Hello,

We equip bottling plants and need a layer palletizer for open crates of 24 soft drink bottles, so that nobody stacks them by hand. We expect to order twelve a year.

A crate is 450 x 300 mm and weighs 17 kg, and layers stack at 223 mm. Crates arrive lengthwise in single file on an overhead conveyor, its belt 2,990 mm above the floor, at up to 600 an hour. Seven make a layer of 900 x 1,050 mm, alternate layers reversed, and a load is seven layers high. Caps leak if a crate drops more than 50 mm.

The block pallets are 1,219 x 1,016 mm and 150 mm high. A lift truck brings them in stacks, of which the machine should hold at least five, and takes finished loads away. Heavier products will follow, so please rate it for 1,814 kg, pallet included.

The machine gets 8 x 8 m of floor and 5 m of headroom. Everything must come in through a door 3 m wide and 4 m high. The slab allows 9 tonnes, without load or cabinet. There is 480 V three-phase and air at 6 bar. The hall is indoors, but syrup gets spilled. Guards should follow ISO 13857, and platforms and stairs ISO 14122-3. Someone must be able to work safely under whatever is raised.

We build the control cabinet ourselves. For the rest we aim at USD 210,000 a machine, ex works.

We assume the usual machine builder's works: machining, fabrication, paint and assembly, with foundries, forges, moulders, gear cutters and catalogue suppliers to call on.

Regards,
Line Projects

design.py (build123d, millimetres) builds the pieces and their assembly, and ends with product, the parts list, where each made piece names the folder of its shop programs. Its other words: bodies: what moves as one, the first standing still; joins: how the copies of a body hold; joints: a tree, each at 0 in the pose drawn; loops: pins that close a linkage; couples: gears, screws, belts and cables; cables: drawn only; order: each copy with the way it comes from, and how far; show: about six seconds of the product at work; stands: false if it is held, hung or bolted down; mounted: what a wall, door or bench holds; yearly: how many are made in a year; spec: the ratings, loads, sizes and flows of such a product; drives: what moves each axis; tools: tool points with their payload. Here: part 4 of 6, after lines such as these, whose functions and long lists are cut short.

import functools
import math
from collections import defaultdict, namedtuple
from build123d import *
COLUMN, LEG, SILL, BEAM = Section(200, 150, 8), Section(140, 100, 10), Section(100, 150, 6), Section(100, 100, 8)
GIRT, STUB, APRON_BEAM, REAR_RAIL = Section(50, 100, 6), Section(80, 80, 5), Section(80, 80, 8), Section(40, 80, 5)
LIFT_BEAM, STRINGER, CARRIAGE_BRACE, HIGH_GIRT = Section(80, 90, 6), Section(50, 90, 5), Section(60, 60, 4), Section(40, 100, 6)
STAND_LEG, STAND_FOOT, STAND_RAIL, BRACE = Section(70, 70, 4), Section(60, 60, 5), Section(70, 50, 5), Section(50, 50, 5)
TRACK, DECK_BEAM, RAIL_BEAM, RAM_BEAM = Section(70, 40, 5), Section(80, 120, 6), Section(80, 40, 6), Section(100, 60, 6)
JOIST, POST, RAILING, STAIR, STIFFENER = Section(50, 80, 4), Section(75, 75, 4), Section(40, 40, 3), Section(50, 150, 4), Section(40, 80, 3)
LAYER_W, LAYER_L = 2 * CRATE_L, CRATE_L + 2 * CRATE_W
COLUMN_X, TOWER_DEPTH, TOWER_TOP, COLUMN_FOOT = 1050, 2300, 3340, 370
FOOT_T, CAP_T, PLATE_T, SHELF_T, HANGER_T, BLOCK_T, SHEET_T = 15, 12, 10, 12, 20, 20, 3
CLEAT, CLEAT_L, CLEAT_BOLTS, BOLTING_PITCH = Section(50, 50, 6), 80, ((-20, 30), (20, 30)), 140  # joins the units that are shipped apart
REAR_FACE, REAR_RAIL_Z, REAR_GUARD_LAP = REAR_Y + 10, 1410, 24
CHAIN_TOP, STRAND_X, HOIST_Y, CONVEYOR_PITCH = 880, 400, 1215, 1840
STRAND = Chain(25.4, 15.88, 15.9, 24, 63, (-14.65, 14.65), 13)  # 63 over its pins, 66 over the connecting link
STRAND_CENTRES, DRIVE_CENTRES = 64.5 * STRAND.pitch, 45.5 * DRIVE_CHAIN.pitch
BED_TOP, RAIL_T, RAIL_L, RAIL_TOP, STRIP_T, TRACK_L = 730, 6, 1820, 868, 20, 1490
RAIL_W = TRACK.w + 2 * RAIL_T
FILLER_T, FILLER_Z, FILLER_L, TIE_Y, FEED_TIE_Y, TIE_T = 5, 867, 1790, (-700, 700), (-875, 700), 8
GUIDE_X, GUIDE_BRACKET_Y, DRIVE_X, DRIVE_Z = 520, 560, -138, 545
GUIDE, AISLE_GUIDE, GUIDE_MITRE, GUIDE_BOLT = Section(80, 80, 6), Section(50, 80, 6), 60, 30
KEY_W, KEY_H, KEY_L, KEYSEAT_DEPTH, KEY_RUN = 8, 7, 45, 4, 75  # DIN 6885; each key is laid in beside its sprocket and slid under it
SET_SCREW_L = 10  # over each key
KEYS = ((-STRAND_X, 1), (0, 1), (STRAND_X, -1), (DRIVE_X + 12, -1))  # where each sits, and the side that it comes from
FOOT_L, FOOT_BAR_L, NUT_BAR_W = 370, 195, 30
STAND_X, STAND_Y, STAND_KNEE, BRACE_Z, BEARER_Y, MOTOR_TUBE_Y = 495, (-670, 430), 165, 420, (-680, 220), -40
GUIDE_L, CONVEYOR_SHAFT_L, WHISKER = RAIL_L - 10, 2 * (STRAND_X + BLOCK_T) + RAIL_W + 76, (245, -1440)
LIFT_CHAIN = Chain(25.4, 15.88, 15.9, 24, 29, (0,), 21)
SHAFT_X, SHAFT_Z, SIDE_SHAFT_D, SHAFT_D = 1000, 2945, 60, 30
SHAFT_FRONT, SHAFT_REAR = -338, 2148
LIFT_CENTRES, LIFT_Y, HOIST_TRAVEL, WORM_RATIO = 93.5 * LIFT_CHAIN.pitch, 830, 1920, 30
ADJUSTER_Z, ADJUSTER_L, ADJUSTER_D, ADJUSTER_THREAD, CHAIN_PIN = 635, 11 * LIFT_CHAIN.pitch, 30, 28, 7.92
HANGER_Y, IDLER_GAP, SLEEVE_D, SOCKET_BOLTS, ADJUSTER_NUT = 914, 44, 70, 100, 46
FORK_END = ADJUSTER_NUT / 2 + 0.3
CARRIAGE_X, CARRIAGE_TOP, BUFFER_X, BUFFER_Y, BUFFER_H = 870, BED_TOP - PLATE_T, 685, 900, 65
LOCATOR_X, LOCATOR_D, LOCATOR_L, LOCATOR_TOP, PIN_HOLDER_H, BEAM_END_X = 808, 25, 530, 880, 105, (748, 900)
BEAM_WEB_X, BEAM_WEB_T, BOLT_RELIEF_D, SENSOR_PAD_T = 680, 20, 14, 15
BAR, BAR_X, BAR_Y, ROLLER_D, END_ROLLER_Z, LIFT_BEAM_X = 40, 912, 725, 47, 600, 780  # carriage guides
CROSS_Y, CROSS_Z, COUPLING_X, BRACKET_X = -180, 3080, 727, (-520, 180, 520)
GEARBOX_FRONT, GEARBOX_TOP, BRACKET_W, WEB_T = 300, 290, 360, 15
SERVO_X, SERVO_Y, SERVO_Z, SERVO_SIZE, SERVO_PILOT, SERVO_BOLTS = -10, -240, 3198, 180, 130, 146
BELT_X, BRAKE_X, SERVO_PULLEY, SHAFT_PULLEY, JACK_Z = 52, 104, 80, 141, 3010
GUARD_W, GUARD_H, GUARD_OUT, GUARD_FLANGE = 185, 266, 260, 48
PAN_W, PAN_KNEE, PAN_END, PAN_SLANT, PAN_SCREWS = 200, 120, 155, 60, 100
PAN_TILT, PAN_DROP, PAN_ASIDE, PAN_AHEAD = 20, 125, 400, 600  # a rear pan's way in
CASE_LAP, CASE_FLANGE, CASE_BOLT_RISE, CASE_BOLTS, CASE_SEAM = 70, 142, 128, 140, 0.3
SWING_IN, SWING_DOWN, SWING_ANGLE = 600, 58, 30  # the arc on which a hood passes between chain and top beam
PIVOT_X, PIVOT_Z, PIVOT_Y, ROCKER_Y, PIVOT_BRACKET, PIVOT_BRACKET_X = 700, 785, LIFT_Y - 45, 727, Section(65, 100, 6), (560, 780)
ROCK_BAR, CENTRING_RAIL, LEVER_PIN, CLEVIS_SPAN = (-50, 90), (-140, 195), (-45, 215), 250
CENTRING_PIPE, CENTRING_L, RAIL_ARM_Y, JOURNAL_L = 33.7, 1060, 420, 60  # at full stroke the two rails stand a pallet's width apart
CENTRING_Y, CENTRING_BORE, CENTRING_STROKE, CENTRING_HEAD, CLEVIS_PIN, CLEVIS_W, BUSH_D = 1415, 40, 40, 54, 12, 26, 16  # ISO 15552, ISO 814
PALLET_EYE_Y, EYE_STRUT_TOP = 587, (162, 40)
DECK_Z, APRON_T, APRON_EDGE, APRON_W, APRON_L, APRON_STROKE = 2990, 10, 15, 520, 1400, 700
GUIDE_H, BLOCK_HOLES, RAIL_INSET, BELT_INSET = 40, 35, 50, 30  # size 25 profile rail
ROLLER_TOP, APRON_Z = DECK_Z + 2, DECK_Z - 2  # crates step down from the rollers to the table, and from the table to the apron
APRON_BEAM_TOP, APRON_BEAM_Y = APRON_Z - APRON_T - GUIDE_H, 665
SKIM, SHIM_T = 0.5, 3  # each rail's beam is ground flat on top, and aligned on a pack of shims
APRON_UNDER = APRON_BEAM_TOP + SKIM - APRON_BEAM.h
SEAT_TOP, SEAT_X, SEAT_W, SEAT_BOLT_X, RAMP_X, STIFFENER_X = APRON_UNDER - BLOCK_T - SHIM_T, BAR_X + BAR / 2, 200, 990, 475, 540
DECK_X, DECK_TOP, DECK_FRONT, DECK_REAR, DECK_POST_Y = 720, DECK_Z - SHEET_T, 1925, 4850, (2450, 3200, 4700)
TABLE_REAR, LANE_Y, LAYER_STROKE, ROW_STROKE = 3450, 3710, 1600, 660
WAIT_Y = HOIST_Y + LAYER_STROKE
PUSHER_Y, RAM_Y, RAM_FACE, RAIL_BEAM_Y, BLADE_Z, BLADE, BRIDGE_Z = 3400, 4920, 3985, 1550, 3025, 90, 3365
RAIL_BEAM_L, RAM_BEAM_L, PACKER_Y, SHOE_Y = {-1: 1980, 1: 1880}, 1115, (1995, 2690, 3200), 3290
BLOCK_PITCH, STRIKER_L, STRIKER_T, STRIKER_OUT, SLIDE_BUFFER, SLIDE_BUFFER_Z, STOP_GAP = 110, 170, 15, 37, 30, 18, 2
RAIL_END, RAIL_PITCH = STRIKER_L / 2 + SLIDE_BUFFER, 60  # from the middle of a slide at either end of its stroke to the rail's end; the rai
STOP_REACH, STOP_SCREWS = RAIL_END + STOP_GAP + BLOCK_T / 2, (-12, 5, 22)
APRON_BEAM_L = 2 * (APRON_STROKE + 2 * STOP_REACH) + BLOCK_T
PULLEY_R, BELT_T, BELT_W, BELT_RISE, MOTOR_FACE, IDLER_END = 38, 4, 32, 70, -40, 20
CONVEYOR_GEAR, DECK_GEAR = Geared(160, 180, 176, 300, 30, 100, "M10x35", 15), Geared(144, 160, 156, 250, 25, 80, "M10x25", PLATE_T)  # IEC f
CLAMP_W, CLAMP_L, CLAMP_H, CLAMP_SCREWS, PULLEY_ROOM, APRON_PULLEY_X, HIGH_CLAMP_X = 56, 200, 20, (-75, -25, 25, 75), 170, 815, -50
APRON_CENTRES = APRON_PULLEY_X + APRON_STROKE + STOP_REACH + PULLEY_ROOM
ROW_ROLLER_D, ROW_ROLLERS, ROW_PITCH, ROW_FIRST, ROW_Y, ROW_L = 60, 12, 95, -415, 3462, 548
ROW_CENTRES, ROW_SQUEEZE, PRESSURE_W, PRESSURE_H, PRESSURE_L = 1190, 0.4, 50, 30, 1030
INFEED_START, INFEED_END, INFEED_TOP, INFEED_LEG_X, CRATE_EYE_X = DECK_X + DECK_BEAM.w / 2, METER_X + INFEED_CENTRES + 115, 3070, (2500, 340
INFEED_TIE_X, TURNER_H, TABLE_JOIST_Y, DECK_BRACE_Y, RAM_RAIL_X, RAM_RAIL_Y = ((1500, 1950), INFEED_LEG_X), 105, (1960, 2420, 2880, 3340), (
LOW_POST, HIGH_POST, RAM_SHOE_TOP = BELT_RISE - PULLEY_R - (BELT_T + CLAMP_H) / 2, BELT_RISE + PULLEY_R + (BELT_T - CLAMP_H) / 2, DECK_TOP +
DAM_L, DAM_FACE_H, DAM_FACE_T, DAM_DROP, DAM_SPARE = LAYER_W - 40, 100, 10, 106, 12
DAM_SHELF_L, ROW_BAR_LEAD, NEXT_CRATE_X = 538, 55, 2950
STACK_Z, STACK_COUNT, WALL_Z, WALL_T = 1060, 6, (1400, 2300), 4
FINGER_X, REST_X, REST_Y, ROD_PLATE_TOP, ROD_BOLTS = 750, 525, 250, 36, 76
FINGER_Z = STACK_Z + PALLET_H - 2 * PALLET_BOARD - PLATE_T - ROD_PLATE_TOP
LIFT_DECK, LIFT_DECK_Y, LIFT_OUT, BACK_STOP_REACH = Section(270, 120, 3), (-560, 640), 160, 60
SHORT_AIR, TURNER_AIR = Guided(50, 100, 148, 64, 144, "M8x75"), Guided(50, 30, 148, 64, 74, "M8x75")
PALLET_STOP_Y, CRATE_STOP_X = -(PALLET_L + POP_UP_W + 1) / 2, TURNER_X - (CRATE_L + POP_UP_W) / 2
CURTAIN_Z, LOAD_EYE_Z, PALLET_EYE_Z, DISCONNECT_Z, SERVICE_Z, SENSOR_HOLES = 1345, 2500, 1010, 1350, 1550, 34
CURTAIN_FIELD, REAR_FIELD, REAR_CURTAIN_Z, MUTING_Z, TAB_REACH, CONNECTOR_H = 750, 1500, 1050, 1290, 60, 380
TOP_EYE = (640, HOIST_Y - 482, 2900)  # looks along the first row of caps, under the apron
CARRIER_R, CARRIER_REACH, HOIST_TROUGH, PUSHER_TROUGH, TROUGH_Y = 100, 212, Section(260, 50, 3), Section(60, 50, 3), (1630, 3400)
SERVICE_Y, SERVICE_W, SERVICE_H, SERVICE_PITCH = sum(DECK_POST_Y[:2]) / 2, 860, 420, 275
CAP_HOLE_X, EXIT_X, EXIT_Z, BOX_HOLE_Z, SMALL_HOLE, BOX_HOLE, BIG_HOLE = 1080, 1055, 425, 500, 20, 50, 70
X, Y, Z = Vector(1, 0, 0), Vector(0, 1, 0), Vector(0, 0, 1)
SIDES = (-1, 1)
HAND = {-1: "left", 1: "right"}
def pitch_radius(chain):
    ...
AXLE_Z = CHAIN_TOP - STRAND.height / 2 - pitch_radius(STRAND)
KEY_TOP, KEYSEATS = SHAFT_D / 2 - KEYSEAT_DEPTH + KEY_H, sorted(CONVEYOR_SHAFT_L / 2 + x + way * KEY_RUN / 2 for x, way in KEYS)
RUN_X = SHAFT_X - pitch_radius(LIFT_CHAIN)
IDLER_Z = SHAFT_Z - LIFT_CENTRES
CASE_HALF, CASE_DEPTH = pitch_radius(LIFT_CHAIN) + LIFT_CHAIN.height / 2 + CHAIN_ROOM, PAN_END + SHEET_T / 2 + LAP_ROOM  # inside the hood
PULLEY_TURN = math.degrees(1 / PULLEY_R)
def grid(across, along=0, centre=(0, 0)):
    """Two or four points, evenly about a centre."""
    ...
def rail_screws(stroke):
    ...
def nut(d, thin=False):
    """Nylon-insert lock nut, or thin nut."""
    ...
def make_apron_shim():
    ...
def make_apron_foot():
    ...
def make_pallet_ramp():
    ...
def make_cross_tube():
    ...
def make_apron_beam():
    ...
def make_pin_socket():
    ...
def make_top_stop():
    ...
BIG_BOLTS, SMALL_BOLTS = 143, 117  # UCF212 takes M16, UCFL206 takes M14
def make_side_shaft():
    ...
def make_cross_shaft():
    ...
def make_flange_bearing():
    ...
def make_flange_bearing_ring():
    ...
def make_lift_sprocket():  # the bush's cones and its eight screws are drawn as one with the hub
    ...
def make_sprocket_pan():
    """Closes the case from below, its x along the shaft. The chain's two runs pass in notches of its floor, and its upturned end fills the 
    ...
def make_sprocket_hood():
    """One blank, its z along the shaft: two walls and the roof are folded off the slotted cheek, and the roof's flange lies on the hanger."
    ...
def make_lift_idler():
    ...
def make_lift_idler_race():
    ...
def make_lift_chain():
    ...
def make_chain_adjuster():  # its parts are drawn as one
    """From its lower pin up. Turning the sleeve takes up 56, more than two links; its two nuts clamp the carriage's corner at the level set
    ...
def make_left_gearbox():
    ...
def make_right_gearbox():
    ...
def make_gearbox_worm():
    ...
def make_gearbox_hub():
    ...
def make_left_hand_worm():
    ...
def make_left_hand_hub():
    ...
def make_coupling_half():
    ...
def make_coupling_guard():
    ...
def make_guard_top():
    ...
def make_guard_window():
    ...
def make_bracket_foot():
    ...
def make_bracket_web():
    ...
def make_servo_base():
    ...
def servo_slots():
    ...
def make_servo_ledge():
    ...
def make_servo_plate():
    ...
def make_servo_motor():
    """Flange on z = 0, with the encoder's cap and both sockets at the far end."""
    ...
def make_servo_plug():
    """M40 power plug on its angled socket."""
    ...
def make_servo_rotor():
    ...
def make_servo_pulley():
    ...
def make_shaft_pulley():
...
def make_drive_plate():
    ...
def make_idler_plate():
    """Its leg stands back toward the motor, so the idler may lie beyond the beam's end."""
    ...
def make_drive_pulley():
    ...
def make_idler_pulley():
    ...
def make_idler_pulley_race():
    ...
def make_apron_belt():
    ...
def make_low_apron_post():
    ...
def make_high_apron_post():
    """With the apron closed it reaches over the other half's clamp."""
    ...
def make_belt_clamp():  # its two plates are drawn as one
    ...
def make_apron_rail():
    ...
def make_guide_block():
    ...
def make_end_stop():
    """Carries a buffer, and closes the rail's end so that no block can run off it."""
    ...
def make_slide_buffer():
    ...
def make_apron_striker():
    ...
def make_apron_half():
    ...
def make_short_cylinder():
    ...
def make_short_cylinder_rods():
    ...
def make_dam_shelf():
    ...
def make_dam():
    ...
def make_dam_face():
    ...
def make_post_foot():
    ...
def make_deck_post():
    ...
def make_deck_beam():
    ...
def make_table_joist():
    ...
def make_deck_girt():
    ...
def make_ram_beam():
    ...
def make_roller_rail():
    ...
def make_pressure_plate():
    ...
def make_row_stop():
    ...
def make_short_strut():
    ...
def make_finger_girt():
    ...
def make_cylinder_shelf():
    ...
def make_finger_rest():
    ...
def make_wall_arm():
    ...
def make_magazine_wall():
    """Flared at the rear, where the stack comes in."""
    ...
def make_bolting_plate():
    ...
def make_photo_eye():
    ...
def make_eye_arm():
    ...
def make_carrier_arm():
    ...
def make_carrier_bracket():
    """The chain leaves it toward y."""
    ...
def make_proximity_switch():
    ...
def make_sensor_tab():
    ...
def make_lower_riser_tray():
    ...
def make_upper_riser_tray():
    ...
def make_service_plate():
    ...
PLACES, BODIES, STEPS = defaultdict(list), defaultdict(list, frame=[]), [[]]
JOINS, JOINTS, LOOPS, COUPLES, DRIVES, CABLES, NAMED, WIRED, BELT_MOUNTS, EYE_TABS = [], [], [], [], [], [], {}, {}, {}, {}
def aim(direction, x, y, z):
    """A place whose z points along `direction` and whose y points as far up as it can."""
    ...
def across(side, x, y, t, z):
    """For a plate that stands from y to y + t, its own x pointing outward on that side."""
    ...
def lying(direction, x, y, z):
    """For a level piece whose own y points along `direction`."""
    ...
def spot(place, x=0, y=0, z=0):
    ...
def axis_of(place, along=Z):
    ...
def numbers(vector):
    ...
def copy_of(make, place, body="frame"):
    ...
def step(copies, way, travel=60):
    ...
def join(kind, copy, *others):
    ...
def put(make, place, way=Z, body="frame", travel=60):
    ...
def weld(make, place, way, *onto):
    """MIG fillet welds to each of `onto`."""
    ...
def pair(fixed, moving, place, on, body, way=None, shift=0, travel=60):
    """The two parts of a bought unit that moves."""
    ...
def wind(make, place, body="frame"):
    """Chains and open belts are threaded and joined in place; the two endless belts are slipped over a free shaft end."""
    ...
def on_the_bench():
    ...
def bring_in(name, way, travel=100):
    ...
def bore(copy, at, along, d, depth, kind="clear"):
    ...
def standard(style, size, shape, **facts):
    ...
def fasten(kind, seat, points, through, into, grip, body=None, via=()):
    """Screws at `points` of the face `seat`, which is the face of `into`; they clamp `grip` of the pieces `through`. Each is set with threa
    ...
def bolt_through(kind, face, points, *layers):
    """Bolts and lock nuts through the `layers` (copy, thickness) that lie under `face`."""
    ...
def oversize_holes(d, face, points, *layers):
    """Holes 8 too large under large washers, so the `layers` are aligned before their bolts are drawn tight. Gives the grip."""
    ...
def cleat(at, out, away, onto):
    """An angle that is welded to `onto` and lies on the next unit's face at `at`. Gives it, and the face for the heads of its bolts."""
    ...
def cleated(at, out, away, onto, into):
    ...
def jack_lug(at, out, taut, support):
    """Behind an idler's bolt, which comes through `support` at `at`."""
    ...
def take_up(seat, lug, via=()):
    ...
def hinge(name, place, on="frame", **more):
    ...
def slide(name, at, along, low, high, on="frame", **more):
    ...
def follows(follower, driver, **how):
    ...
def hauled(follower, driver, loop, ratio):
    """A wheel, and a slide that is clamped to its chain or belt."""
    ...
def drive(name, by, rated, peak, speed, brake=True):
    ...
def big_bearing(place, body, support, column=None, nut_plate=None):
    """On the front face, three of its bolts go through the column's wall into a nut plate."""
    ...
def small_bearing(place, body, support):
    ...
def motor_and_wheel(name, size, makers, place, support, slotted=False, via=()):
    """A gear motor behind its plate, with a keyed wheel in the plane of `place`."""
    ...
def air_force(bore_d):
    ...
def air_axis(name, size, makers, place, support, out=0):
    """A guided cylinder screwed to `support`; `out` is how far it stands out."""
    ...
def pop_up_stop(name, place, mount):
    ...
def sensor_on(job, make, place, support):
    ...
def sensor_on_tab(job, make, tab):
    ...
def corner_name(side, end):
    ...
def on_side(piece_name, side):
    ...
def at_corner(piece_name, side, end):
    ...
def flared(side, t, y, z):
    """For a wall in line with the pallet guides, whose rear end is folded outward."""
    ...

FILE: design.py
def conveyor(name, y0, bearers, motor_braces, guides, fillers):
    """Three strands about y0, on the two `bearers` (copy, its nut bar, y from the middle); the drive shaft is at the far end."""
    on, shaft_y, idler_y = motor_braces[0].body, y0 + STRAND_CENTRES / 2, y0 - STRAND_CENTRES / 2
    strands, track_top = (-STRAND_X, 0, STRAND_X), CHAIN_TOP - STRAND.height - STRIP_T
    rise, on_stand = math.asin((AXLE_Z - DRIVE_Z) / DRIVE_CENTRES), on == "frame"
    low = aim(X, DRIVE_X, shaft_y - DRIVE_CENTRES * math.cos(rise), DRIVE_Z)
    bracket = weld(make_motor_plate, low * Pos(0, 0, MOTOR_FACE) * Rot(0, 0, 180 * (spot(motor_braces[1].place).Y < y0)), X, *motor_braces)
    on_the_bench()
    tracks, cheeks, pads, jacks, stop_mounts, ties, feet = {}, {}, {}, {}, [], defaultdict(list), []
    for x in strands:
        for way in SIDES:
            place = aim(X, x + way * TRACK.w / 2 - RAIL_T * (way < 0), y0, AXLE_Z)
            held_by = [tracks[x]] if way > 0 else ties[x - STRAND_X]
            cheeks[x, way] = weld(make_rail_side, place, X, *held_by) if held_by else put(make_rail_side, place, body=on)
            if way < 0:
                tracks[x] = weld(make_chain_track, aim(Y, x, y0 - TRACK_L / 2, track_top - TRACK.h / 2), X, cheeks[x, way])
            jacks[x, way] = jack_lug(Vector(x + way * RAIL_W / 2, idler_y, AXLE_Z), X * way, -Y, cheeks[x, way])
        way = 1 if x > 0 else -1
        pads[x] = weld(make_bearing_pad, aim(X * way, x + way * RAIL_W / 2, shaft_y, AXLE_Z), X * way, cheeks[x, way])
        for bearer, nut_bar, y in bearers:
            foot = weld(make_rail_foot if x else make_middle_foot, Pos(x, y0 + y, BED_TOP) * Rot(0, 0, 180 * (x < 0)), -Z, cheeks[x, -1], cheeks[x, 1])
            feet.append((foot, bearer, nut_bar, [(-RAIL_W / 2 - 18, 0)] if x else grid(RAIL_W + 28)))
        if on == "frame":
            weld(make_tie_strip, Pos(x, y0 - RAIL_L / 2 + 35, BED_TOP + RAIL_T), -Z, cheeks[x, -1], cheeks[x, 1])
        elif x < STRAND_X:
            stop_mounts.append(weld(make_pallet_stop_mount, aim(Y, x + STRAND_X / 2, y0 + PALLET_STOP_Y + TURNER_AIR.thick / 2, BED_TOP + 20), X, cheeks[x, 1]))
        if x < STRAND_X:
            ties[x] = [weld(make_rail_tie, Pos(x + STRAND_X / 2, y0 + y, FILLER_Z - TIE_T), X, cheeks[x, 1]) for y in (TIE_Y if fillers else FEED_TIE_Y)]
    arms = [[weld(make_guide_bracket, across(side, STRAND_X + RAIL_W / 2, y0 + end * GUIDE_BRACKET_Y - BLOCK_T / 2, BLOCK_T, CHAIN_TOP), X * side, cheeks[side * STRAND_X, side]) for end in SIDES] for side in SIDES if guides]
    for end in () if on_stand else SIDES:
        strut = weld(make_eye_strut, across(-1, STRAND_X + RAIL_W / 2, y0 + end * PALLET_EYE_Y - TIE_T / 2, TIE_T, CHAIN_TOP), -X, cheeks[-STRAND_X, -1])
        EYE_TABS[end] = weld(make_sensor_tab, aim(X, *spot(strut.place, EYE_STRUT_TOP[0] + RAIL_T / 2, EYE_STRUT_TOP[1], TIE_T / 2)), Z, strut)
    if not fillers:
        posts = [weld(make_back_stop_arm, aim(X, x + way * TRACK.w / 2 - RAIL_T * (way < 0), y0 + RAIL_L / 2, AXLE_Z), Y, cheeks[x, way]) for x, way in ((-STRAND_X, 1), (0, 1), (STRAND_X, -1))]
        weld(make_cross_tube, aim(X, -STIFFENER_X, y0 + RAIL_L / 2 + BACK_STOP_REACH + STIFFENER.w / 2, CHAIN_TOP + 40), Y, *posts)
    for mount, x in zip(stop_mounts, strands[1:]):
        join("weld", mount, cheeks[x, -1])
    rings = [small_bearing(pad.place * Pos(0, 0, BLOCK_T), name, pad) for pad in pads.values()]
    wheels = step([copy_of(make_strand_sprocket, aim(X, x, shaft_y, AXLE_Z), name) for x in strands], Z, 130)
    wheel = put(make_drive_sprocket, aim(X, DRIVE_X, shaft_y, AXLE_Z), Z, name)
    shaft = put(make_conveyor_shaft, aim(X, -CONVEYOR_SHAFT_L / 2, shaft_y, AXLE_Z), -X, name, CONVEYOR_SHAFT_L)
    join("clamp", shaft, *rings)
    for keyed, (x, way) in zip((*wheels, wheel), KEYS):
        put(make_shaft_key, aim(X, x, shaft_y, AXLE_Z), [X * way * KEY_RUN, Z * 30], name)
        seat = keyed.place * Pos(0, KEY_TOP + SET_SCREW_L, 24 if keyed is wheel else 0) * Rot(-90, 0, 0)
        fasten(f"Set screw M8x{SET_SCREW_L}", seat, [(0, 0)], [], keyed, 0, via=[Z * 30])
    bring_in(name + " rails with their shaft", Z)
    for foot, bearer, nut_bar, points in feet:
        if nut_bar:
            fasten("Bolt M10x25", foot.place * Pos(0, 0, -BRACE.wall), points, [foot, bearer], nut_bar, RAIL_T + BRACE.wall)
        else:
            fasten("Bolt M10x20", foot.place, points, [foot], bearer, RAIL_T)
    motor, pinion = motor_and_wheel(name + " motor", CONVEYOR_GEAR, (make_conveyor_motor, make_conveyor_motor_shaft, make_drive_sprocket), low, bracket, slotted=True)
    hinge(name, wheel.place, on)
    follows(pinion, wheel, belt=wind(make_drive_chain, low * Rot(0, 0, math.degrees(rise)), on).name)
    drive(name, motor, 270, 430, 330)
    for k, (x, wheel) in enumerate(zip(strands, wheels), 1):
        strip = put(make_wear_strip, aim(Y, x, y0 - TRACK_L / 2, track_top + STRIP_T / 2), Z, on)
        fasten("Flat screw M6x30", Pos(x, y0, track_top), [(0, 0), *grid(0, TRACK_L - 100)], [strip], tracks[x], STRIP_T)
        place = aim(X, x, idler_y, AXLE_Z)
        idler = pair(make_strand_idler_race, make_strand_idler, place, on, f"{name} idler {k}", Z, travel=130)[1]
        head = -1 if x > 0 else 1
        for way in SIDES:
            take_up(*jacks[x, way], [X * way * 30, Y * 100] * on_stand)
        fasten("Bolt M12x120", aim(X * head, x - head * (RAIL_W / 2 + PLATE_T), idler_y, AXLE_Z), [(0, 0)], [], None, RAIL_W + 2 * PLATE_T, on, via=[Z * 200])
        hinge(idler.body, place, on)
        follows(idler, wheel, belt=wind(make_strand_chain, place, on).name)
    for side, mount in zip(SIDES, stop_mounts):
        pop_up_stop(HAND[side] + " pallet stop", lying(-Y, side * STRAND_X / 2, y0 + PALLET_STOP_Y, CHAIN_TOP - 5 - BLOCK_T), mount)
    for side, make, brackets in zip(SIDES, guides, arms):
        guide = put(make, across(side, GUIDE_X, y0 - GUIDE_L / 2, GUIDE_L, CHAIN_TOP), [Z * 90, Y * math.copysign(200, y0)])
        for bracket in brackets:
            seat = Pos(side * (GUIDE_X + GUIDE_BOLT), spot(bracket.place, z=BLOCK_T / 2).Y, CHAIN_TOP)
            fasten("Bolt M10x20", seat, [(0, 0)], [], bracket, oversize_holes(10, seat * Pos(0, 0, GUIDE.wall), [(0, 0)], (guide, GUIDE.wall)))
    for x, make in zip(strands, fillers):
        filler = put(make, Pos(x + STRAND_X / 2, y0, FILLER_Z), Z, on)
        for tie in ties[x]:
            fasten("Button screw M6x12", tie.place * Pos(0, 0, TIE_T), grid(260), [filler], tie, FILLER_T, via=[Z * 150])

def stand(y0, brace_y):
    """Four legs with sliding feet; gives its two bearers, its four braces, and its top and low rails."""
    legs, top, low = {}, {}, {}
    for side in SIDES:
        for y in STAND_Y:
            x = side * (STAND_X + (STAND_LEG.w - STAND_FOOT.w) / 2 - STAND_LEG.wall)
            pad = put(make_stand_pad, lying(Y * side, x, y0 + y, 0))
            foot = weld(make_stand_foot, lying(Y * side, x, y0 + y, TIE_T), Z, pad)
            inside = x + side * (STAND_FOOT.w / 2 - STAND_FOOT.wall)
            nut_bar = weld(make_foot_nut_bar, lying(Y * side, inside - side * PLATE_T / 2, y0 + y, TIE_T + FOOT_L - FOOT_BAR_L), [Z * (FOOT_BAR_L + 10)], foot)
            leg = legs[side, y] = put(make_stand_leg, lying(Y * side, side * STAND_X, y0 + y, STAND_KNEE), travel=220)
            weld(make_leg_cap, Pos(side * STAND_X, y0 + y, BED_TOP - SHEET_T), Z, leg)
            fasten("Bolt M10x20", aim(X * side, inside, y0 + y, STAND_KNEE), [(0, 40), (0, 120)], [leg, foot], nut_bar, STAND_LEG.wall + STAND_FOOT.wall)
        for rails, z in ((top, BED_TOP - STAND_RAIL.h / 2), (low, BRACE_Z)):
            start = STAND_Y[side < 0] + side * STAND_LEG.h / 2
            rails[side] = weld(make_stand_rail, aim(Y * side, side * STAND_X, y0 + start, z), X * -side, *[legs[side, y] for y in STAND_Y])
        for _, y in grid(0, 270, (0, y0 + sum(STAND_Y) / 2)):
            bore(top[side], Vector(side * STAND_X, y, BED_TOP), -Z, 18, STAND_RAIL.wall + 2)

    def crosswise(y, z):
        return aim(X, STAND_LEG.w / 2 - STAND_X, y0 + y, z)

    def ends(y, rails):
        near = [leg_y for leg_y in STAND_Y if abs(leg_y - y) < STAND_LEG.h / 2]
        return [legs[side, near[0]] if near else rails[side] for side in SIDES]

    braces = [weld(make_stand_brace, crosswise(y, BRACE_Z), Z, *ends(y, low)) for y in (BEARER_Y[0], brace_y, MOTOR_TUBE_Y, STAND_Y[1])]
    bearers = []
    for y in BEARER_Y:
        on_the_bench()
        bearer = put(make_stand_bearer, crosswise(y, BED_TOP - BRACE.h / 2))
        nut_bar = weld(make_bearer_nut_bar, bearer.place * Pos(0, (BRACE.h - PLATE_T) / 2 - BRACE.wall, 10), [X * 2 * STAND_X], bearer)
        bring_in(bearer.name + " with its nut bar", Z)
        join("weld", bearer, *ends(y, top))
        bearers.append((bearer, nut_bar, y))
    return bearers, braces, top, low


def stand_covers(y0, top, low):
    for side in SIDES:
        x, y = side * (STAND_X + STAND_LEG.w / 2), y0 + sum(STAND_Y) / 2
        cover = put(make_stand_cover, aim(X * side, x, y, (BED_TOP + BRACE_Z) / 2 - 18), X * side, travel=12)
        for rail in (top[side], low[side]):
            fasten("Button screw M5x10", aim(X * side, x, y, spot(rail.place).Z), grid(980), [cover], rail, SHEET_T)


def about_the_pivot(side, y):
    """For a plate of the centring rocker whose middle lies at y."""
    return across(side, PIVOT_X, y - CAP_T / 2, CAP_T, PIVOT_Z)


def centring(side, flanges, beams):
    """A cylinder swings the rocker in, whose rail pushes the empty pallet to the middle and holds it there while it is loaded."""
    name = HAND[side] + " centring"
    on_the_bench()
    spine = put(make_rocker_bar, aim(Y, side * (PIVOT_X + ROCK_BAR[0]), HOIST_Y - ROCKER_Y, PIVOT_Z + ROCK_BAR[1]), body=name + " rocker")
    lever = weld(make_rocker_lever, about_the_pivot(side, CENTRING_Y), Z, spine)
    arms = [weld(make_rail_arm, about_the_pivot(side, HOIST_Y + end * RAIL_ARM_Y), Z, spine) for end in SIDES]
    weld(make_centring_rail, aim(Y, side * (PIVOT_X + CENTRING_RAIL[0]), HOIST_Y - CENTRING_L / 2, PIVOT_Z + CENTRING_RAIL[1]), (Z - X * side).normalized(), *arms)
    journals, brackets = {}, {}
    for end in SIDES:
        arm = weld(make_rocker_arm, about_the_pivot(side, HOIST_Y + end * (ROCKER_Y + CAP_T / 2)), Y * end, spine)
        journals[end] = weld(make_rocker_journal, aim(Y * end, side * PIVOT_X, HOIST_Y + end * (PIVOT_Y - 4 - JOURNAL_L), PIVOT_Z), Y * end, arm)
    for end in SIDES:
        y, make = HOIST_Y + end * PIVOT_Y, make_left_pivot_bracket if side == end else make_right_pivot_bracket
        on_the_bench()
        brackets[end] = put(make, aim(X * end, side * PIVOT_BRACKET_X[side != end], y, BED_TOP), body="hoist")
        housing, ring = pair(make_flange_bearing, make_flange_bearing_ring, aim(Y * -end, side * PIVOT_X, y, PIVOT_Z), "hoist", spine.body)
        bolt_through("Bolt M14x40", aim(Y * end, side * PIVOT_X, y + end * PIVOT_BRACKET.wall, PIVOT_Z), grid(SMALL_BOLTS), (brackets[end], PIVOT_BRACKET.wall), (housing, 14))
        bring_in(corner_name(side, end) + " pivot", Y * end)
        join("clamp", journals[end], ring)
    bring_in(spine.body + " on its pivots", Z, 300)
    for end, bracket in brackets.items():
        seat, points = Pos(side * sum(PIVOT_BRACKET_X) / 2, HOIST_Y + end * LIFT_Y, BED_TOP), grid(150)
        fasten("Bolt M10x20", seat, points, [bracket], flanges[end], PIVOT_BRACKET.wall)
        for point in points:  # the bolts' ends stand free in the beam's top wall
            bore(beams[end], spot(seat, *point, -PLATE_T), -Z, BOLT_RELIEF_D, LIFT_BEAM.wall)
    rear, front = (spot(lever.place, LEVER_PIN[0] + reach, LEVER_PIN[1], CAP_T / 2) for reach in (CLEVIS_SPAN, 0))
    for eye, at in ((on_side("Cylinder post", side), rear), (lever, front)):
        bore(eye, at - Y * CAP_T / 2, Y, BUSH_D, CAP_T, "reamed")
        join("press", put(make_pivot_bush, aim(Y, *(at - Y * CAP_T / 2)), -Y, eye.body), eye)
    place = aim(X * -side, *rear)
    barrel, ram = pair(make_centring_cylinder, make_centring_rod, place, name + " cylinder", name, Z)
    for fork, at in ((barrel, rear), (ram, front)):
        join("press", put(make_clevis_pin, aim(Y, *(at - Y * CLEVIS_W / 2)), -Y, fork.body), fork)
    hinge(spine.body, aim(Y * -side, side * PIVOT_X, HOIST_Y, PIVOT_Z), "hoist")
    hinge(barrel.body, aim(Y * -side, *rear), "hoist")
    slide(name, spot(place, z=HEAD_Z[1]), X * -side, 0, CENTRING_STROKE, barrel.body)
    LOOPS.append({"between": [name, spine.body], "at": numbers(front), "axis": numbers(Y)})
    drive(name, (barrel, ram), air_force(CENTRING_BORE), air_force(CENTRING_BORE), 200, False)
    WIRED[name] = barrel


def chain_anchors(side, flanges):
    for end in SIDES:
        y = HOIST_Y + end * LIFT_Y
        anchor = put(make_chain_anchor, lying(Y * side, side * RUN_X, y, BED_TOP), Z, "hoist")
        fasten("Bolt M12x60", anchor.place * Pos(0, 0, -PLATE_T), grid(0, 42, (-48, 0)), [anchor, flanges[end]], None, BLOCK_T + PLATE_T)
        put(make_chain_adjuster, Pos(side * RUN_X, y, ADJUSTER_Z), X * side, "hoist")  # its nuts are drawn up on flange and fork
        screwed_on(make_anchor_keeper, aim(X * side, *spot(anchor.place, FORK_END, 0, BLOCK_T / 2)), "Bolt M8x20", grid(58), anchor, RAIL_T)


def carriage():
    on_the_bench()
    middle = CARRIAGE_TOP - LIFT_BEAM.h / 2
    beams = {-1: put(make_lift_beam, aim(X, -LIFT_BEAM_X, HOIST_Y - LIFT_Y, middle), body="hoist")}

    def end_web(side, end, onto):
        y = HOIST_Y + end * (LIFT_Y - LIFT_BEAM.w / 2) - BEAM_WEB_T * (end > 0)
        return weld(make_beam_web, across(side, LOCATOR_X, y, BEAM_WEB_T, CARRIAGE_TOP - LIFT_BEAM.h), Z, onto)

    webs = {(side, -1): end_web(side, -1, beams[-1]) for side in SIDES}
    stringers = {side: weld(make_carriage_stringer, aim(Y, side * (CARRIAGE_X - STRINGER.w / 2), HOIST_Y - LIFT_Y + LIFT_BEAM.w / 2 + BEAM_WEB_T, middle), Y, webs[side, -1]) for side in SIDES}
    webs.update({(side, 1): end_web(side, 1, stringers[side]) for side in SIDES})
    beams[1] = weld(make_lift_beam, aim(X, -LIFT_BEAM_X, HOIST_Y + LIFT_Y, middle), Y, *[webs[side, 1] for side in SIDES])
    brace_z = 2 * DRIVE_Z - BRACE_Z + (CARRIAGE_BRACE.h - BRACE.h) / 2
    braces = [weld(make_carriage_brace, aim(X, STRINGER.w - CARRIAGE_X, HOIST_Y + y, brace_z), Z, *stringers.values()) for y in (MOTOR_TUBE_Y, -STAND_Y[1])]
    flanges, seats = {}, {}
    for end in SIDES:
        y = HOIST_Y + end * LIFT_Y
        flanges[end] = weld(make_beam_flange, lying(Y * end, 0, y, CARRIAGE_TOP), Z, beams[end], *[webs[side, end] for side in SIDES])
        for x in (-STRAND_X, 0, STRAND_X):
            weld(make_beam_rib, aim(X * end, x - end * PLATE_T / 2, y + end * LIFT_BEAM.w / 2, CARRIAGE_TOP), Y * end, beams[end], flanges[end])
        for side in SIDES:
            weld(make_beam_end, across(side, LOCATOR_X, y + end * LIFT_BEAM.w / 2 - TIE_T * (end < 0), TIE_T, CARRIAGE_TOP - LIFT_BEAM.h), Y * end, beams[end], flanges[end])
            holder = weld(make_pin_holder, Pos(side * LOCATOR_X, y, BED_TOP), Z, flanges[end])
            bore(holder, spot(holder.place), Z, LOCATOR_D + 0.03, PIN_HOLDER_H, "reamed")  # a sliding fit on h9 bright bar
            weld(make_locating_pin, Pos(side * LOCATOR_X, y, LOCATOR_TOP) * Rot(180, 0, 0), [Z * LOCATOR_L], holder)
            if end < 0:
                weld(make_slotted_bracket, aim(Y, side * STRAND_X / 2, y - 85, BED_TOP), Z, flanges[end])
            reach, corner = (BAR + ROLLER_D) / 2, corner_name(side, end)
            seats[corner + " side roller"] = aim(Y * -end, side * (BAR_X - reach), HOIST_Y + end * (BAR_Y + BAR / 2 + 2), CARRIAGE_TOP + 38), Z, side
            seats[corner + " end roller"] = aim(X * side, side * (CARRIAGE_X + BLOCK_T), HOIST_Y + end * (BAR_Y - reach), END_ROLLER_Z), X * side, side
    for side in SIDES:
        weld(make_cylinder_post, about_the_pivot(side, CENTRING_Y), Z, stringers[side])
    blocks = {name: weld(make_side_roller_block if way is Z else make_end_roller_block, seat * Pos(0, 0, -BLOCK_T), way, stringers[side]) for name, (seat, way, side) in seats.items()}
    conveyor("carriage conveyor", HOIST_Y, [(flanges[end], None, end * (LIFT_Y + 55)) for end in SIDES], braces, [], [make_carriage_filler] * 2)
    for end in SIDES:  # the hoist rises only while both eyes see the pallet's corner blocks
        sensor_on_tab(corner_name(-1, end) + " pallet end", make_photo_eye, EYE_TABS[end])
    slide("hoist", Vector(0, HOIST_Y, CARRIAGE_TOP), Z, 0, HOIST_TRAVEL)
    for name, (seat, _, side) in seats.items():
        bore(blocks[name], spot(seat), -axis_of(seat), 24.3, BLOCK_T)
        roller = pair(make_roller_stud, make_guide_roller, seat, "hoist", name)[1]
        put(standard("Thin nut", "M20x1.5", lambda: nut(20, thin=True)), seat * Pos(0, 0, -BLOCK_T) * Rot(180, 0, 0), -axis_of(seat), "hoist", 22)
        hinge(name, seat * Pos(0, 0, 14), "hoist")
        COUPLES.append({"follows": name, "drive": "hoist", "between": [roller.name, at_corner("Guide bar", side, spot(seat).Y - HOIST_Y).name], "friction": True})
    for side in SIDES:
        chain_anchors(side, flanges)
        centring(side, flanges, beams)
    bring_in("carriage", Z, 3100)
    for side in SIDES:
        for end in SIDES:
            seat = at_corner("Socket seat", side, end)
            socket = put(make_pin_socket, seat.place * Pos(0, 0, PLATE_T), -Z, travel=100)
            grip = oversize_holes(10, socket.place * Pos(0, 0, PLATE_T), grid(SOCKET_BOLTS), (socket, PLATE_T))
            fasten("Bolt M10x25", socket.place, grid(SOCKET_BOLTS), [], seat, grip)
    energy_chain("hoist", aim(-X, -CARRIAGE_X, HOIST_Y + HOIST_TROUGH.w / 2 - HOIST_TROUGH.wall - 2 * CARRIER_R + FILLER_T / 2, middle), stringers[-1], NAMED["Hoist trough-1"], HOIST_TRAVEL + 40, [Z * 400, X * 600])


def energy_chain(name, seat, carrier, trough, length, via=()):
    """Its end brackets: one on an arm at `seat`, the other `length` back in the trough."""
    place, points = seat * Plane((FILLER_T / 2, 0, CARRIER_REACH), x_dir=Z, z_dir=X).location, grid(16, 0, (0, -14))
    on_the_bench()
    arm = put(make_carrier_arm, seat, body=carrier.body)
    moving = put(make_carrier_bracket, place, axis_of(place), arm.body, 20)
    fasten("Button screw M5x16", place * Pos(0, 0, -FILLER_T), points, [moving, arm], None, FILLER_T + 2)
    bring_in(name + " chain's arm", [axis_of(seat, Y) * 60, *via])
    fasten("Button screw M6x12", seat, grid(0, 36, (-32, 0)), [arm], carrier, FILLER_T)
    WIRED[name + " chain"] = moving, screwed_on(make_carrier_bracket, place * Pos(0, -length, -2 * CARRIER_R), "Button screw M5x10", points, trough, 2, via)


def sprocket_pan(side, end):
    """Screwed under the hanger, so the carriage can still be lifted out. A front pan slides in from the well; a rear one is raised tilted, past the deck's cleat."""
    below = [Z * -PAN_DROP, X * -side * PAN_ASIDE, Y * -PAN_AHEAD] if end > 0 else []
    pan = put(make_sprocket_pan, lying(X * end, side * SHAFT_X, HOIST_Y + end * HANGER_Y, SHAFT_Z), below or X * -side, travel=2 * CASE_HALF)
    if below:
        STEPS[-1][-1]["turn"] = {"at": numbers(spot(pan.place, PAN_KNEE, 0, SEAT_TOP - SHAFT_Z)), "axis": numbers(-X), "angle": PAN_TILT}
    seat = pan.place * Pos(-HANGER_T / 2, 0, SEAT_TOP - SHAFT_Z) * Rot(180, 0, 0)
    fasten("Button screw M6x12", seat, grid(0, PAN_SCREWS), [pan], at_corner("Shaft hanger", side, end), SHEET_T, via=below)


def sprocket_hoods(side):
    """Fixed guards, which come off only with a tool. Each is swung in once its chain hangs: on the right before the apron's motor, on the left after its idler."""
    for end in SIDES:
        place = aim(Y * -end, side * SHAFT_X, HOIST_Y + end * HANGER_Y, SHAFT_Z)
        hood = put(make_sprocket_hood, place, travel=300)
        STEPS[-1][-1]["turn"] = {"at": numbers(spot(place) - X * side * SWING_IN - Z * SWING_DOWN), "axis": numbers(Y * -side), "angle": SWING_ANGLE}
        fasten("Bolt M8x12", place, grid(CASE_BOLTS, 0, (0, CASE_BOLT_RISE)), [hood], at_corner("Shaft hanger", side, end), SHEET_T)


def lift_chains():
    shafts = {}
    for side in SIDES:
        name, x = HAND[side] + " side shaft", side * SHAFT_X
        column, face = front_column(side), aim(-Y, x, 0, SHAFT_Z)
        rings = [big_bearing(face * Rot(0, 0, 45), name, NAMED["Header plate-1"], column, on_side("Column nut plate", side))]
        rings += [big_bearing(aim(Y * -end, x, HOIST_Y + end * HANGER_Y, SHAFT_Z), name, at_corner("Shaft hanger", side, end)) for end in SIDES]
        for end in SIDES:
            sprocket_pan(side, end)
        wheels = [put(make_lift_sprocket, aim(Y * -end, x, HOIST_Y + end * LIFT_Y, SHAFT_Z), X * side, name, 260) for end in SIDES]
        shaft = shafts[side] = put(make_side_shaft, aim(Y, x, SHAFT_FRONT, SHAFT_Z), -Y, name, SHAFT_REAR + 100)
        join("clamp", shaft, *rings, *wheels)
        hinge(name, aim(Y, x, HOIST_Y, SHAFT_Z))
        for end, wheel in zip(SIDES, wheels):
            y = HOIST_Y + end * LIFT_Y
            idler = pair(make_lift_idler_race, make_lift_idler, aim(Y, x, y, IDLER_Z), "frame", corner_name(side, end) + " lift idler", [Vector(side * 12, 0, 10), Vector(side * 28, 0, 40), Z * 400])[1]
            fasten("Bolt M20x90", aim(Y * -end, x, y + end * (IDLER_GAP / 2 + PLATE_T), IDLER_Z), [(0, 0)], [], None, IDLER_GAP + 2 * PLATE_T, "frame")
            chain = wind(make_lift_chain, aim(Y * side, x, y, IDLER_Z) * Rot(0, 0, 90))
            hinge(idler.body, idler.place)
            follows(idler, wheel, belt=chain.name)
            hauled(wheel if side < 0 and end < 0 else idler, at_corner("Chain adjuster", side, end), chain.name, side * math.degrees(1 / pitch_radius(LIFT_CHAIN)))
    return shafts


def hoist_drive(shafts):
    header, hubs, worms, couplings = NAMED["Header plate-1"], {}, {}, {}
    for side in SIDES:
        face = aim(-Y, side * SHAFT_X, 0, SHAFT_Z)
        case = copy_of(make_right_gearbox if side > 0 else make_left_gearbox, face)
        hubs[side] = copy_of(make_gearbox_hub if side > 0 else make_left_hand_hub, face, shafts[side].body)
        worms[side] = copy_of(make_gearbox_worm if side > 0 else make_left_hand_worm, aim(X * side, side * COUPLING_X, CROSS_Y, CROSS_Z), "cross shaft")
        step([case, hubs[side], worms[side]], -Y, GEARBOX_FRONT)
        join("press", hubs[side], shafts[side])  # the hub slides on, and its shrink disc is then drawn tight on the shaft
        shelf = on_side("Gearbox shelf", side)
        fasten("Bolt M16x40", shelf.place, grid(140, 130, (0, -175)), [shelf], case, BLOCK_T)
        fasten("Bolt M16x40", face * Pos(0, GEARBOX_TOP + 36, GEARBOX_FRONT), [(0, 0)], [case], on_side("Shelf lip", side), 16)
        fasten("Bolt M12x25", face * Pos(0, GEARBOX_TOP + BLOCK_T + 25, GEARBOX_FRONT), grid(BRACKET_W - 60), [], on_side("Shelf lip", side), 0)
        couplings[side] = put(make_coupling_half, aim(X * side, side * COUPLING_X, CROSS_Y, CROSS_Z), X * -side, "cross shaft")
        join("clamp", couplings[side], worms[side])
    on_the_bench()
    shaft = put(make_cross_shaft, aim(X, 5 - COUPLING_X, CROSS_Y, CROSS_Z), body="cross shaft")
    wheel = put(make_shaft_pulley, aim(X, BELT_X, CROSS_Y, CROSS_Z), X, shaft.body, COUPLING_X)
    toothed = wind(make_hoist_belt, wheel.place * Rot(0, 0, math.degrees(math.atan2(SERVO_Z - CROSS_Z, SERVO_Y - CROSS_Y))))  # hung on before the bearing brackets close the shaft in
    caliper, brake_disc = pair(make_brake_caliper, make_brake_disc, aim(X, BRAKE_X, CROSS_Y, CROSS_Z), "frame", shaft.body, travel=COUPLING_X)
    feet, rings = [], []
    for k, x in enumerate(BRACKET_X, 1):
        side = 1 if x > 0 else -1
        on_the_bench()
        feet.append(put(make_bracket_foot, aim(-Y, x, 0, CROSS_Z)))
        web = weld(make_bracket_web, aim(-X, x + WEB_T / 2, CROSS_Y, CROSS_Z), -Y, feet[-1])
        rings.append(small_bearing(aim(X * -side, x - side * WEB_T / 2, CROSS_Y, CROSS_Z) * Rot(0, 0, 90), shaft.body, web))
        bring_in(f"shaft support {k}", X * side, COUPLING_X)
    halves = [put(make_coupling_half, aim(X * -side, side * COUPLING_X, CROSS_Y, CROSS_Z), X * side, shaft.body) for side in SIDES]
    bring_in("cross shaft line", -Y, 400)
    join("clamp", shaft, wheel, brake_disc, *rings, *halves)
    for side, half in zip(SIDES, halves):
        fasten("Bolt M8x35", half.place * Pos(0, 0, -PLATE_T), grid(56, 56), [half, couplings[side]], None, 2 * PLATE_T)
    for foot in feet:
        fasten("Bolt M10x25", foot.place, grid(68, 50, (0, 180)) + grid(68, 0, (0, 100)), [foot], header, CAP_T)
    fasten("Bolt M10x25", aim(-Y, BRAKE_X, 0, CROSS_Z), grid(0, 216), [caliper], header, CAP_T)
    on_the_bench()
    base = put(make_servo_base, aim(-Y, SERVO_X, 0, JACK_Z))
    weld(make_servo_ledge, Pos(SERVO_X, 0, JACK_Z), -Y, base)
    flange = aim(X, SERVO_X, SERVO_Y, SERVO_Z)
    mount = weld(make_servo_plate, flange, -Y, base)
    bring_in("servo mount", Z, 40)
    fasten("Bolt M12x25", base.place, servo_slots(), [], header, CAP_T)
    jack, points = NAMED["Jack block-1"], grid(64, 0, (0, 38))
    step([copy_of(standard("Thin nut", "M12", lambda: nut(12, thin=True)), jack.place * Rot(180, 0, 0) * Pos(*point)) for point in points], -Z)
    fasten("Bolt M12x60", jack.place * Rot(180, 0, 0), points, [], jack, 15)
    on_the_bench()
    *servo, _ = step([copy_of(make_servo_motor, flange), copy_of(make_servo_rotor, flange * Pos(0, 0, -280), "hoist motor"), copy_of(make_servo_plug, flange)], -X)
    pinion = put(make_servo_pulley, aim(X, BELT_X, SERVO_Y, SERVO_Z), X, "hoist motor", 50)
    join("clamp", pinion, servo[1])
    bring_in("servo with its pulley", -X, 100)
    fasten("Cap screw M12x30", flange * Rot(0, 180, 0), grid(SERVO_BOLTS, SERVO_BOLTS), [servo[0]], mount, 18, via=[X * -400])
    hinge(shaft.body, wheel.place)
    hinge(pinion.body, pinion.place)
    follows(worms[-1], hubs[-1], ratio=WORM_RATIO, unit=True)
    follows(hubs[1], worms[1], ratio=-1 / WORM_RATIO, unit=True)
    follows(pinion, wheel, belt=toothed.name)
    drive("hoist", servo, 24000, 50000, 500)
    for side in SIDES:
        on_the_bench()
        place = aim(-Y, side * COUPLING_X, 0, CROSS_Z) * Rot(0, 0, 90)
        guard = put(make_coupling_guard, place * Pos(0, 0, SHEET_T / 2))
        top = weld(make_guard_top, guard.place, Z, guard)
        pane = put(make_guard_window, place * Pos(0, 0, GUARD_OUT - SHEET_T - 6), Y)
        fasten("Button screw M5x16", pane.place, grid(190, 105), [guard, pane], None, SHEET_T + 6)
        bring_in(HAND[side] + " coupling guard", -Y, 300)
        for way, sheet in zip(SIDES, (guard, top)):
            fasten("Bolt M8x12", place, grid(0, 85, (way * (GUARD_H / 2 + 27), 0)), [sheet], header, SHEET_T)


def belt_mounts(name, place, centres, support):
    """The plates for a belt's gear motor and idler; `centres` is measured along the x of `place`."""
    out, back = axis_of(place), place * Pos(centres, 0, MOTOR_FACE)
    drive_plate = weld(make_drive_plate, place * Pos(0, 0, MOTOR_FACE), -out, support)
    idler_plate = weld(make_idler_plate, back if centres > 0 else back * Pos(0, 0, PLATE_T) * Rot(0, 180, 0), -out, support)
    BELT_MOUNTS[name] = place, centres, drive_plate, jack_lug(spot(back), -out, axis_of(place, X * math.copysign(1, centres)), idler_plate)


def belt_drive(name, make_belt, via=()):
    """Gear motor, pulley, idler and belt."""
    place, centres, drive_plate, jack = BELT_MOUNTS[name]
    far = place * Pos(centres, 0, 0)
    motor, wheel = motor_and_wheel(name, DECK_GEAR, (make_deck_motor, make_deck_motor_shaft, make_drive_pulley), place, drive_plate, via=via)
    idler = pair(make_idler_pulley_race, make_idler_pulley, far, "frame", name + " idler", travel=25)[1]
    take_up(*jack)
    fasten("Bolt M12x90", far * Pos(0, 0, IDLER_END) * Rot(0, 180, 0), [(0, 0)], [], None, IDLER_END - MOTOR_FACE + PLATE_T, "frame")
    hinge(idler.body, far)
    loop = wind(make_belt, place * Rot(0, 0, 180 * (centres < 0))).name
    follows(idler, wheel, belt=loop)
    return motor, wheel, loop


# A slide's place `at` lies on its rail's line, on the beam's ground face; `wide` points to the side of the beam on which its belt and striker run.


def linear_guide(make_rail, stroke, at, along, support, body, via=()):
    """A rail with two blocks about `at`, which move `along`. The blocks are pushed aside for the screws under them."""
    place = Plane(at - along * RAIL_END, x_dir=along, z_dir=Z).location
    rail, runners = copy_of(make_rail, place), [copy_of(make_guide_block, place * Pos(RAIL_END + way * BLOCK_PITCH / 2, 0, 0), body) for way in SIDES]
    step([rail, *runners], [Z * 45, *via])
    points = rail_screws(stroke)
    fasten("Cap screw M6x20", place, points[4:], [rail], support, 13)
    fasten("Cap screw M6x20", place, points[:4], [rail], support, 13)
    STEPS[-1][-1]["aside"] = {runner.name: numbers(along * stroke / 2) for runner in runners}
    return runners


def end_stop(at, wide, beam, *facing):
    """Screwed on, since the beam's top is ground after its feet and plates are welded to it."""
    stop = put(make_end_stop, aim(wide.cross(Z), *at) * Pos(0, 0, -BLOCK_T / 2))
    fasten("Flat screw M6x45", lying(wide, *at), [(0, y) for y in STOP_SCREWS], [stop], beam, GUIDE_H - 4)
    bore(stop, spot(stop.place, STRIKER_OUT, SLIDE_BUFFER_Z, BLOCK_T), -axis_of(stop.place), 8, BLOCK_T, "tapped")
    for way in facing:
        put(make_slide_buffer, aim(way, *(at + wide * STRIKER_OUT + Z * SLIDE_BUFFER_Z + way * BLOCK_T / 2)), way)


def end_stops(at, along, stroke, wide, beam):
    end_stop(at - along * STOP_REACH, wide, beam, along)
    end_stop(at + along * (stroke + STOP_REACH), wide, beam, -along)


def end_switches(name, at, along, stroke, wide, beam):
    """One sees the outer guide block at each end of the stroke."""
    for job, travel in ((" home", -BLOCK_PITCH / 2), (" out", stroke + BLOCK_PITCH / 2)):
        foot = at + along * travel + wide * (RAIL_INSET + RAIL_T) + Z * (SLIDE_BUFFER_Z - TAB_REACH)
        sensor_on_tab(name + job, make_proximity_switch, weld(make_sensor_tab, aim(-wide, *foot), wide, beam))


def striker(make, at, wide, carrier):
    weld(make, aim(wide, *(at + wide * (STRIKER_OUT - STRIKER_T / 2))), -Z, carrier)


def belt_posts(make, height, place, carrier):
    """A post under each edge of a belt clamp, and the place of their top; the belt runs along the x of `place`."""
    posts = [weld(make, place * Pos(0, 0, (way * (CLAMP_W - PLATE_T) - PLATE_T) / 2), Z, carrier) for way in SIDES]
    return posts, Plane(spot(place, y=height), x_dir=axis_of(place), z_dir=Z).location


def belt_clamp(posts, top):
    clamp = put(make_belt_clamp, top, Z, posts[0].body, 20)
    for way, post in zip(SIDES, posts):
        fasten("Cap screw M5x30", top, [(way * (CLAMP_W - PLATE_T) / 2, y) for y in CLAMP_SCREWS], [clamp], post, CLAMP_H)  # drawn up once the belt's ends lie in it
    return clamp


def screw_to_blocks(carrier, *runners):
    for runner in runners:
        fasten("Flat screw M6x16", runner.place * Pos(0, 0, GUIDE_H), grid(BLOCK_HOLES, BLOCK_HOLES), [carrier], runner, PLATE_T)  # the block's threads are M6 x 8 deep

def apron_slide(side, end):
    return Vector(side * (APRON_STROKE + STOP_REACH), HOIST_Y + end * (APRON_BEAM_Y + APRON_BEAM.w / 2 - RAIL_INSET), APRON_BEAM_TOP)


def apron_frame():
    """Both beams are bolted in, like the dam shelves, so the carriage can be lifted out again."""
    for end in SIDES:
        y, wide = HOIST_Y + end * APRON_BEAM_Y, Y * end
        seats = [at_corner("Apron seat", side, end) for side in SIDES]
        shims = [put(make_apron_shim, seat.place * Pos(0, 0, BLOCK_T)) for seat in seats]
        on_the_bench()
        beam = put(make_apron_beam, aim(X * -end, end * APRON_BEAM_L / 2, y, APRON_UNDER + APRON_BEAM.h / 2))
        feet = [weld(make_apron_foot, shim.place * Pos(0, 0, SHIM_T), -Z, beam) for shim in shims]
        for side, foot in zip(SIDES, feet):
            if end > 0:
                weld(make_pallet_ramp, aim(X, side * RAMP_X - CAP_T / 2, y - APRON_BEAM.w / 2, APRON_UNDER), -Z, beam)
            stop = weld(make_top_stop, Pos(side * (CARRIAGE_X - STRINGER.w / 2), y, CARRIAGE_TOP + HOIST_TRAVEL + BUFFER_H), -Z, foot)
            bore(stop, spot(stop.place), Z, 12, 18, "tapped")
            put(make_buffer, stop.place * Rot(180, 0, 0), -Z)
        if end < 0:
            weld(make_cross_tube, aim(X, -STIFFENER_X, y - (APRON_BEAM.w + STIFFENER.w) / 2, APRON_UNDER + STIFFENER.h / 2 - 10), -Y, beam)
            belt_mounts("apron motor", aim(Y, APRON_PULLEY_X, y - APRON_BEAM.w / 2 + BELT_INSET, APRON_Z + BELT_RISE), APRON_CENTRES, beam)
            arm = weld(make_eye_arm, aim(X, TOP_EYE[0], y + APRON_BEAM.w / 2, TOP_EYE[2]), Y, beam)
            sensor_on("top of load", make_photo_eye, aim(-X, *TOP_EYE), arm)
            end_stop(apron_slide(0, end), wide, beam, X, -X)
            for side in SIDES:
                end_stop(apron_slide(side, end) + X * side * STOP_REACH, wide, beam, X * -side)
        else:
            end_switches("apron", apron_slide(-1, end), X, APRON_STROKE, wide, beam)
        bring_in(beam.piece.lower() + " weldment", Z, 700)
        for seat, shim, foot in zip(seats, shims, feet):
            points = grid(64, SEAT_W - 50)
            fasten("Bolt M12x40", shim.place, points, [], seat, oversize_holes(12, foot.place * Pos(0, 0, BLOCK_T), points, (foot, BLOCK_T), (shim, SHIM_T)))


def dam_places():
    """The way each dam pushes, how far from the well's middle its cylinder starts, and the beam that it hangs from."""
    back = SHORT_AIR.stroke - DAM_SPARE + TIE_T + DAM_FACE_T
    return [(X * -side, LAYER_W / 2 + back, on_side("Top beam", side)) for side in SIDES] + [(Y, LAYER_L / 2 + back, NAMED["Header beam-2"])]


def apron():
    belt_y, clamps = spot(BELT_MOUNTS["apron motor"][0]).Y, {}
    for side, make, height, clamp_x in ((-1, make_low_apron_post, LOW_POST, STOP_REACH), (1, make_high_apron_post, HIGH_POST, HIGH_CLAMP_X)):
        name, runners = "apron" if side > 0 else "left apron half", []
        for end in SIDES:
            runners += linear_guide(make_apron_rail, APRON_STROKE, apron_slide(side, end), X * -side, on_side("Apron beam", end), name, [Y * -end * 250])
        on_the_bench()
        half = put(make_apron_half, lying(Y * side, side * APRON_STROKE, HOIST_Y, APRON_Z - APRON_T), body=name)
        posts = belt_posts(make, height, aim(-Y, side * (APRON_STROKE + clamp_x), belt_y, APRON_Z), half)
        striker(make_apron_striker, apron_slide(side, -1), -Y, half)
        bring_in(HAND[side] + " apron weldment", [X * -side * APRON_STROKE, Z * 40, Y * 60])
        screw_to_blocks(half, *runners)
        clamps[side] = belt_clamp(*posts)
        slide(name, spot(runners[0].place), X * -side, 0, APRON_STROKE)
    dams()
    motor, wheel, loop = belt_drive("apron motor", make_apron_belt)
    hauled(wheel, clamps[1], loop, -PULLEY_TURN)
    hauled(clamps[-1], wheel, loop, -1 / PULLEY_TURN)
    drive("apron", motor, 1300, 2200, 700)


def dams():
    for (inward, reach, beam), name in zip(dam_places(), ("left dam", "right dam", "front dam")):
        shelf = put(make_dam_shelf, lying(-inward, *(Vector(0, HOIST_Y, TOWER_TOP - BEAM.h - SHELF_T) - inward * (reach + 24))), inward, travel=120)
        fasten("Bolt M10x25", shelf.place * Pos(0, DAM_SHELF_L - 40, SHELF_T) * Rot(0, 180, 0), [(0, 0), *grid(130)], [shelf], beam, SHELF_T, via=[inward * DAM_SHELF_L])
        place = aim(inward, *(Vector(0, HOIST_Y, TOWER_TOP - BEAM.h - SHELF_T - SHORT_AIR.thick / 2) - inward * reach))
        rods = air_axis(name, SHORT_AIR, (make_short_cylinder, make_short_cylinder_rods), place * Rot(0, 0, 180), shelf)
        dam = put(make_dam, place, inward, name)
        fasten("Bolt M8x20", place, grid(ROD_BOLTS), [dam], rods, TIE_T)
        facing = put(make_dam_face, place * aim(X, 0, 0, 0) * Pos(-DAM_DROP, TIE_T + DAM_FACE_T / 2, -DAM_L / 2), inward, name)
        fasten("Flat screw M6x16", place * Pos(0, -DAM_DROP, TIE_T), [(0, 0), *grid(DAM_L - 100)], [facing], dam, DAM_FACE_T)


def deck_frame():
    beams, inner = {}, DECK_BEAM.w / 2 - DECK_X
    for side in SIDES:
        x, out = side * DECK_X, X * side
        posts = [weld(make_deck_post, Pos(x, y, PLATE_T), Z, put(make_post_foot, Pos(x, y, 0))) for y in DECK_POST_Y]
        beams[side] = weld(make_deck_beam, aim(Y, x, DECK_FRONT, DECK_TOP - DECK_BEAM.h / 2), Z, *posts)
        for way in SIDES:
            cleated(Vector(x + way * DECK_BEAM.w / 2, REAR_FACE + BEAM.w / 2, DECK_TOP - DECK_BEAM.h), Z, X * way, beams[side], NAMED["Rear header-1"])
        for y in PACKER_Y:
            cleat(Vector(side * INFEED_START, y, DECK_TOP), -Z, out, beams[side])
        weld(make_deck_girt, aim(Y, x, DECK_POST_Y[1] + STUB.w / 2, WALL_Z[1]), out, *posts[1:])
        girt = weld(make_finger_girt, aim(Y, x, DECK_POST_Y[0] + STUB.w / 2, FINGER_Z - SHORT_AIR.thick / 2 - SHELF_T - STUB.h / 2), out, *posts[:2])
        weld(make_cylinder_shelf, lying(out, side * FINGER_X, WAIT_Y, FINGER_Z - SHORT_AIR.thick / 2 - SHELF_T), Z, girt)
        for end in SIDES:
            weld(make_finger_rest, across(side, REST_X, WAIT_Y + end * REST_Y - CAP_T / 2, CAP_T, FINGER_Z + ROD_PLATE_TOP), Z, girt)
        arms = [weld(make_wall_arm, aim(out, side * (GUIDE_X + WALL_T), y, z), -out, post) for post, y in zip(posts, DECK_POST_Y[:2]) for z in WALL_Z]
        weld(make_magazine_wall, flared(side, WALL_T, WAIT_Y, sum(WALL_Z) / 2), -out, *arms)
        if side < 0:
            weld(make_service_plate, aim(out, x - STUB.w / 2, SERVICE_Y, SERVICE_Z), out, *posts[:2])
            for end, post in zip(SIDES, posts):
                for make, z in ((make_lower_riser_tray, EXIT_Z), (make_upper_riser_tray, SERVICE_Z + SERVICE_H)):
                    weld(make, lying(out, x - STUB.w / 2, SERVICE_Y + end * (SERVICE_PITCH + 10), z), out, post)
    for y in TABLE_JOIST_Y:
        weld(make_table_joist, aim(X, inner, y, DECK_TOP - BRACE.h / 2), Z, *beams.values())
    braces = [weld(make_table_joist, aim(X, inner, y, DECK_TOP + SKIM - RAM_BEAM.h - PLATE_T - BRACE.h / 2), Z, *beams.values()) for y in DECK_BRACE_Y]
    for y in (ROW_Y, ROW_Y + ROW_L + PLATE_T):
        weld(make_roller_rail, aim(-Y, 0, y, ROLLER_TOP - ROW_ROLLER_D / 2), Z, *beams.values())
    arm = weld(make_short_strut, aim(-X, -LAYER_W / 2 - 2 - TIE_T, LANE_Y, DECK_TOP + BRACE.h / 2), Z, beams[-1])
    weld(make_row_stop, aim(-X, -LAYER_W / 2 - 2, LANE_Y, DECK_Z + 5), Z, arm)
    place = aim(-Y, ROW_FIRST - 1.5 * ROW_PITCH, ROW_Y + ROW_L + PLATE_T - BELT_INSET, ROLLER_TOP - ROW_ROLLER_D + ROW_SQUEEZE - BELT_T - PULLEY_R)
    weld(make_pressure_plate, place * Pos(ROW_CENTRES / 2, PULLEY_R - PRESSURE_H / 2, -BELT_INSET - TIE_T), -Z, on_side("Roller rail", 1))
    belt_mounts("row rollers", place, ROW_CENTRES, on_side("Roller rail", 1))
    on_the_bench()
    beam, at = put(make_ram_beam, aim(Y, RAM_RAIL_X, RAM_RAIL_Y, DECK_TOP + SKIM - RAM_BEAM.h / 2)), Vector(RAM_RAIL_X, RAM_Y, DECK_TOP)
    feet = [weld(make_bolting_plate, Pos(RAM_RAIL_X, y, DECK_TOP + SKIM - RAM_BEAM.h - PLATE_T), -Z, beam) for y in DECK_BRACE_Y]
    end_switches("row pusher", at, -Y, ROW_STROKE, X, beam)
    pusher_belt_mounts("row pusher", at, ROW_STROKE, beam)
    bring_in("ram beam weldment", Z)
    for foot, brace in zip(feet, braces):
        bolt_through("Cap screw M8x75", foot.place * Pos(0, 0, PLATE_T), grid(BOLTING_PITCH), (foot, PLATE_T), (brace, BRACE.h))


def pusher_belt(at):
    """The middle of a pusher's belt, on the top of its shoe."""
    return aim(X, *(at + Vector(BELT_INSET - RAIL_INSET, 0, GUIDE_H + PLATE_T)))
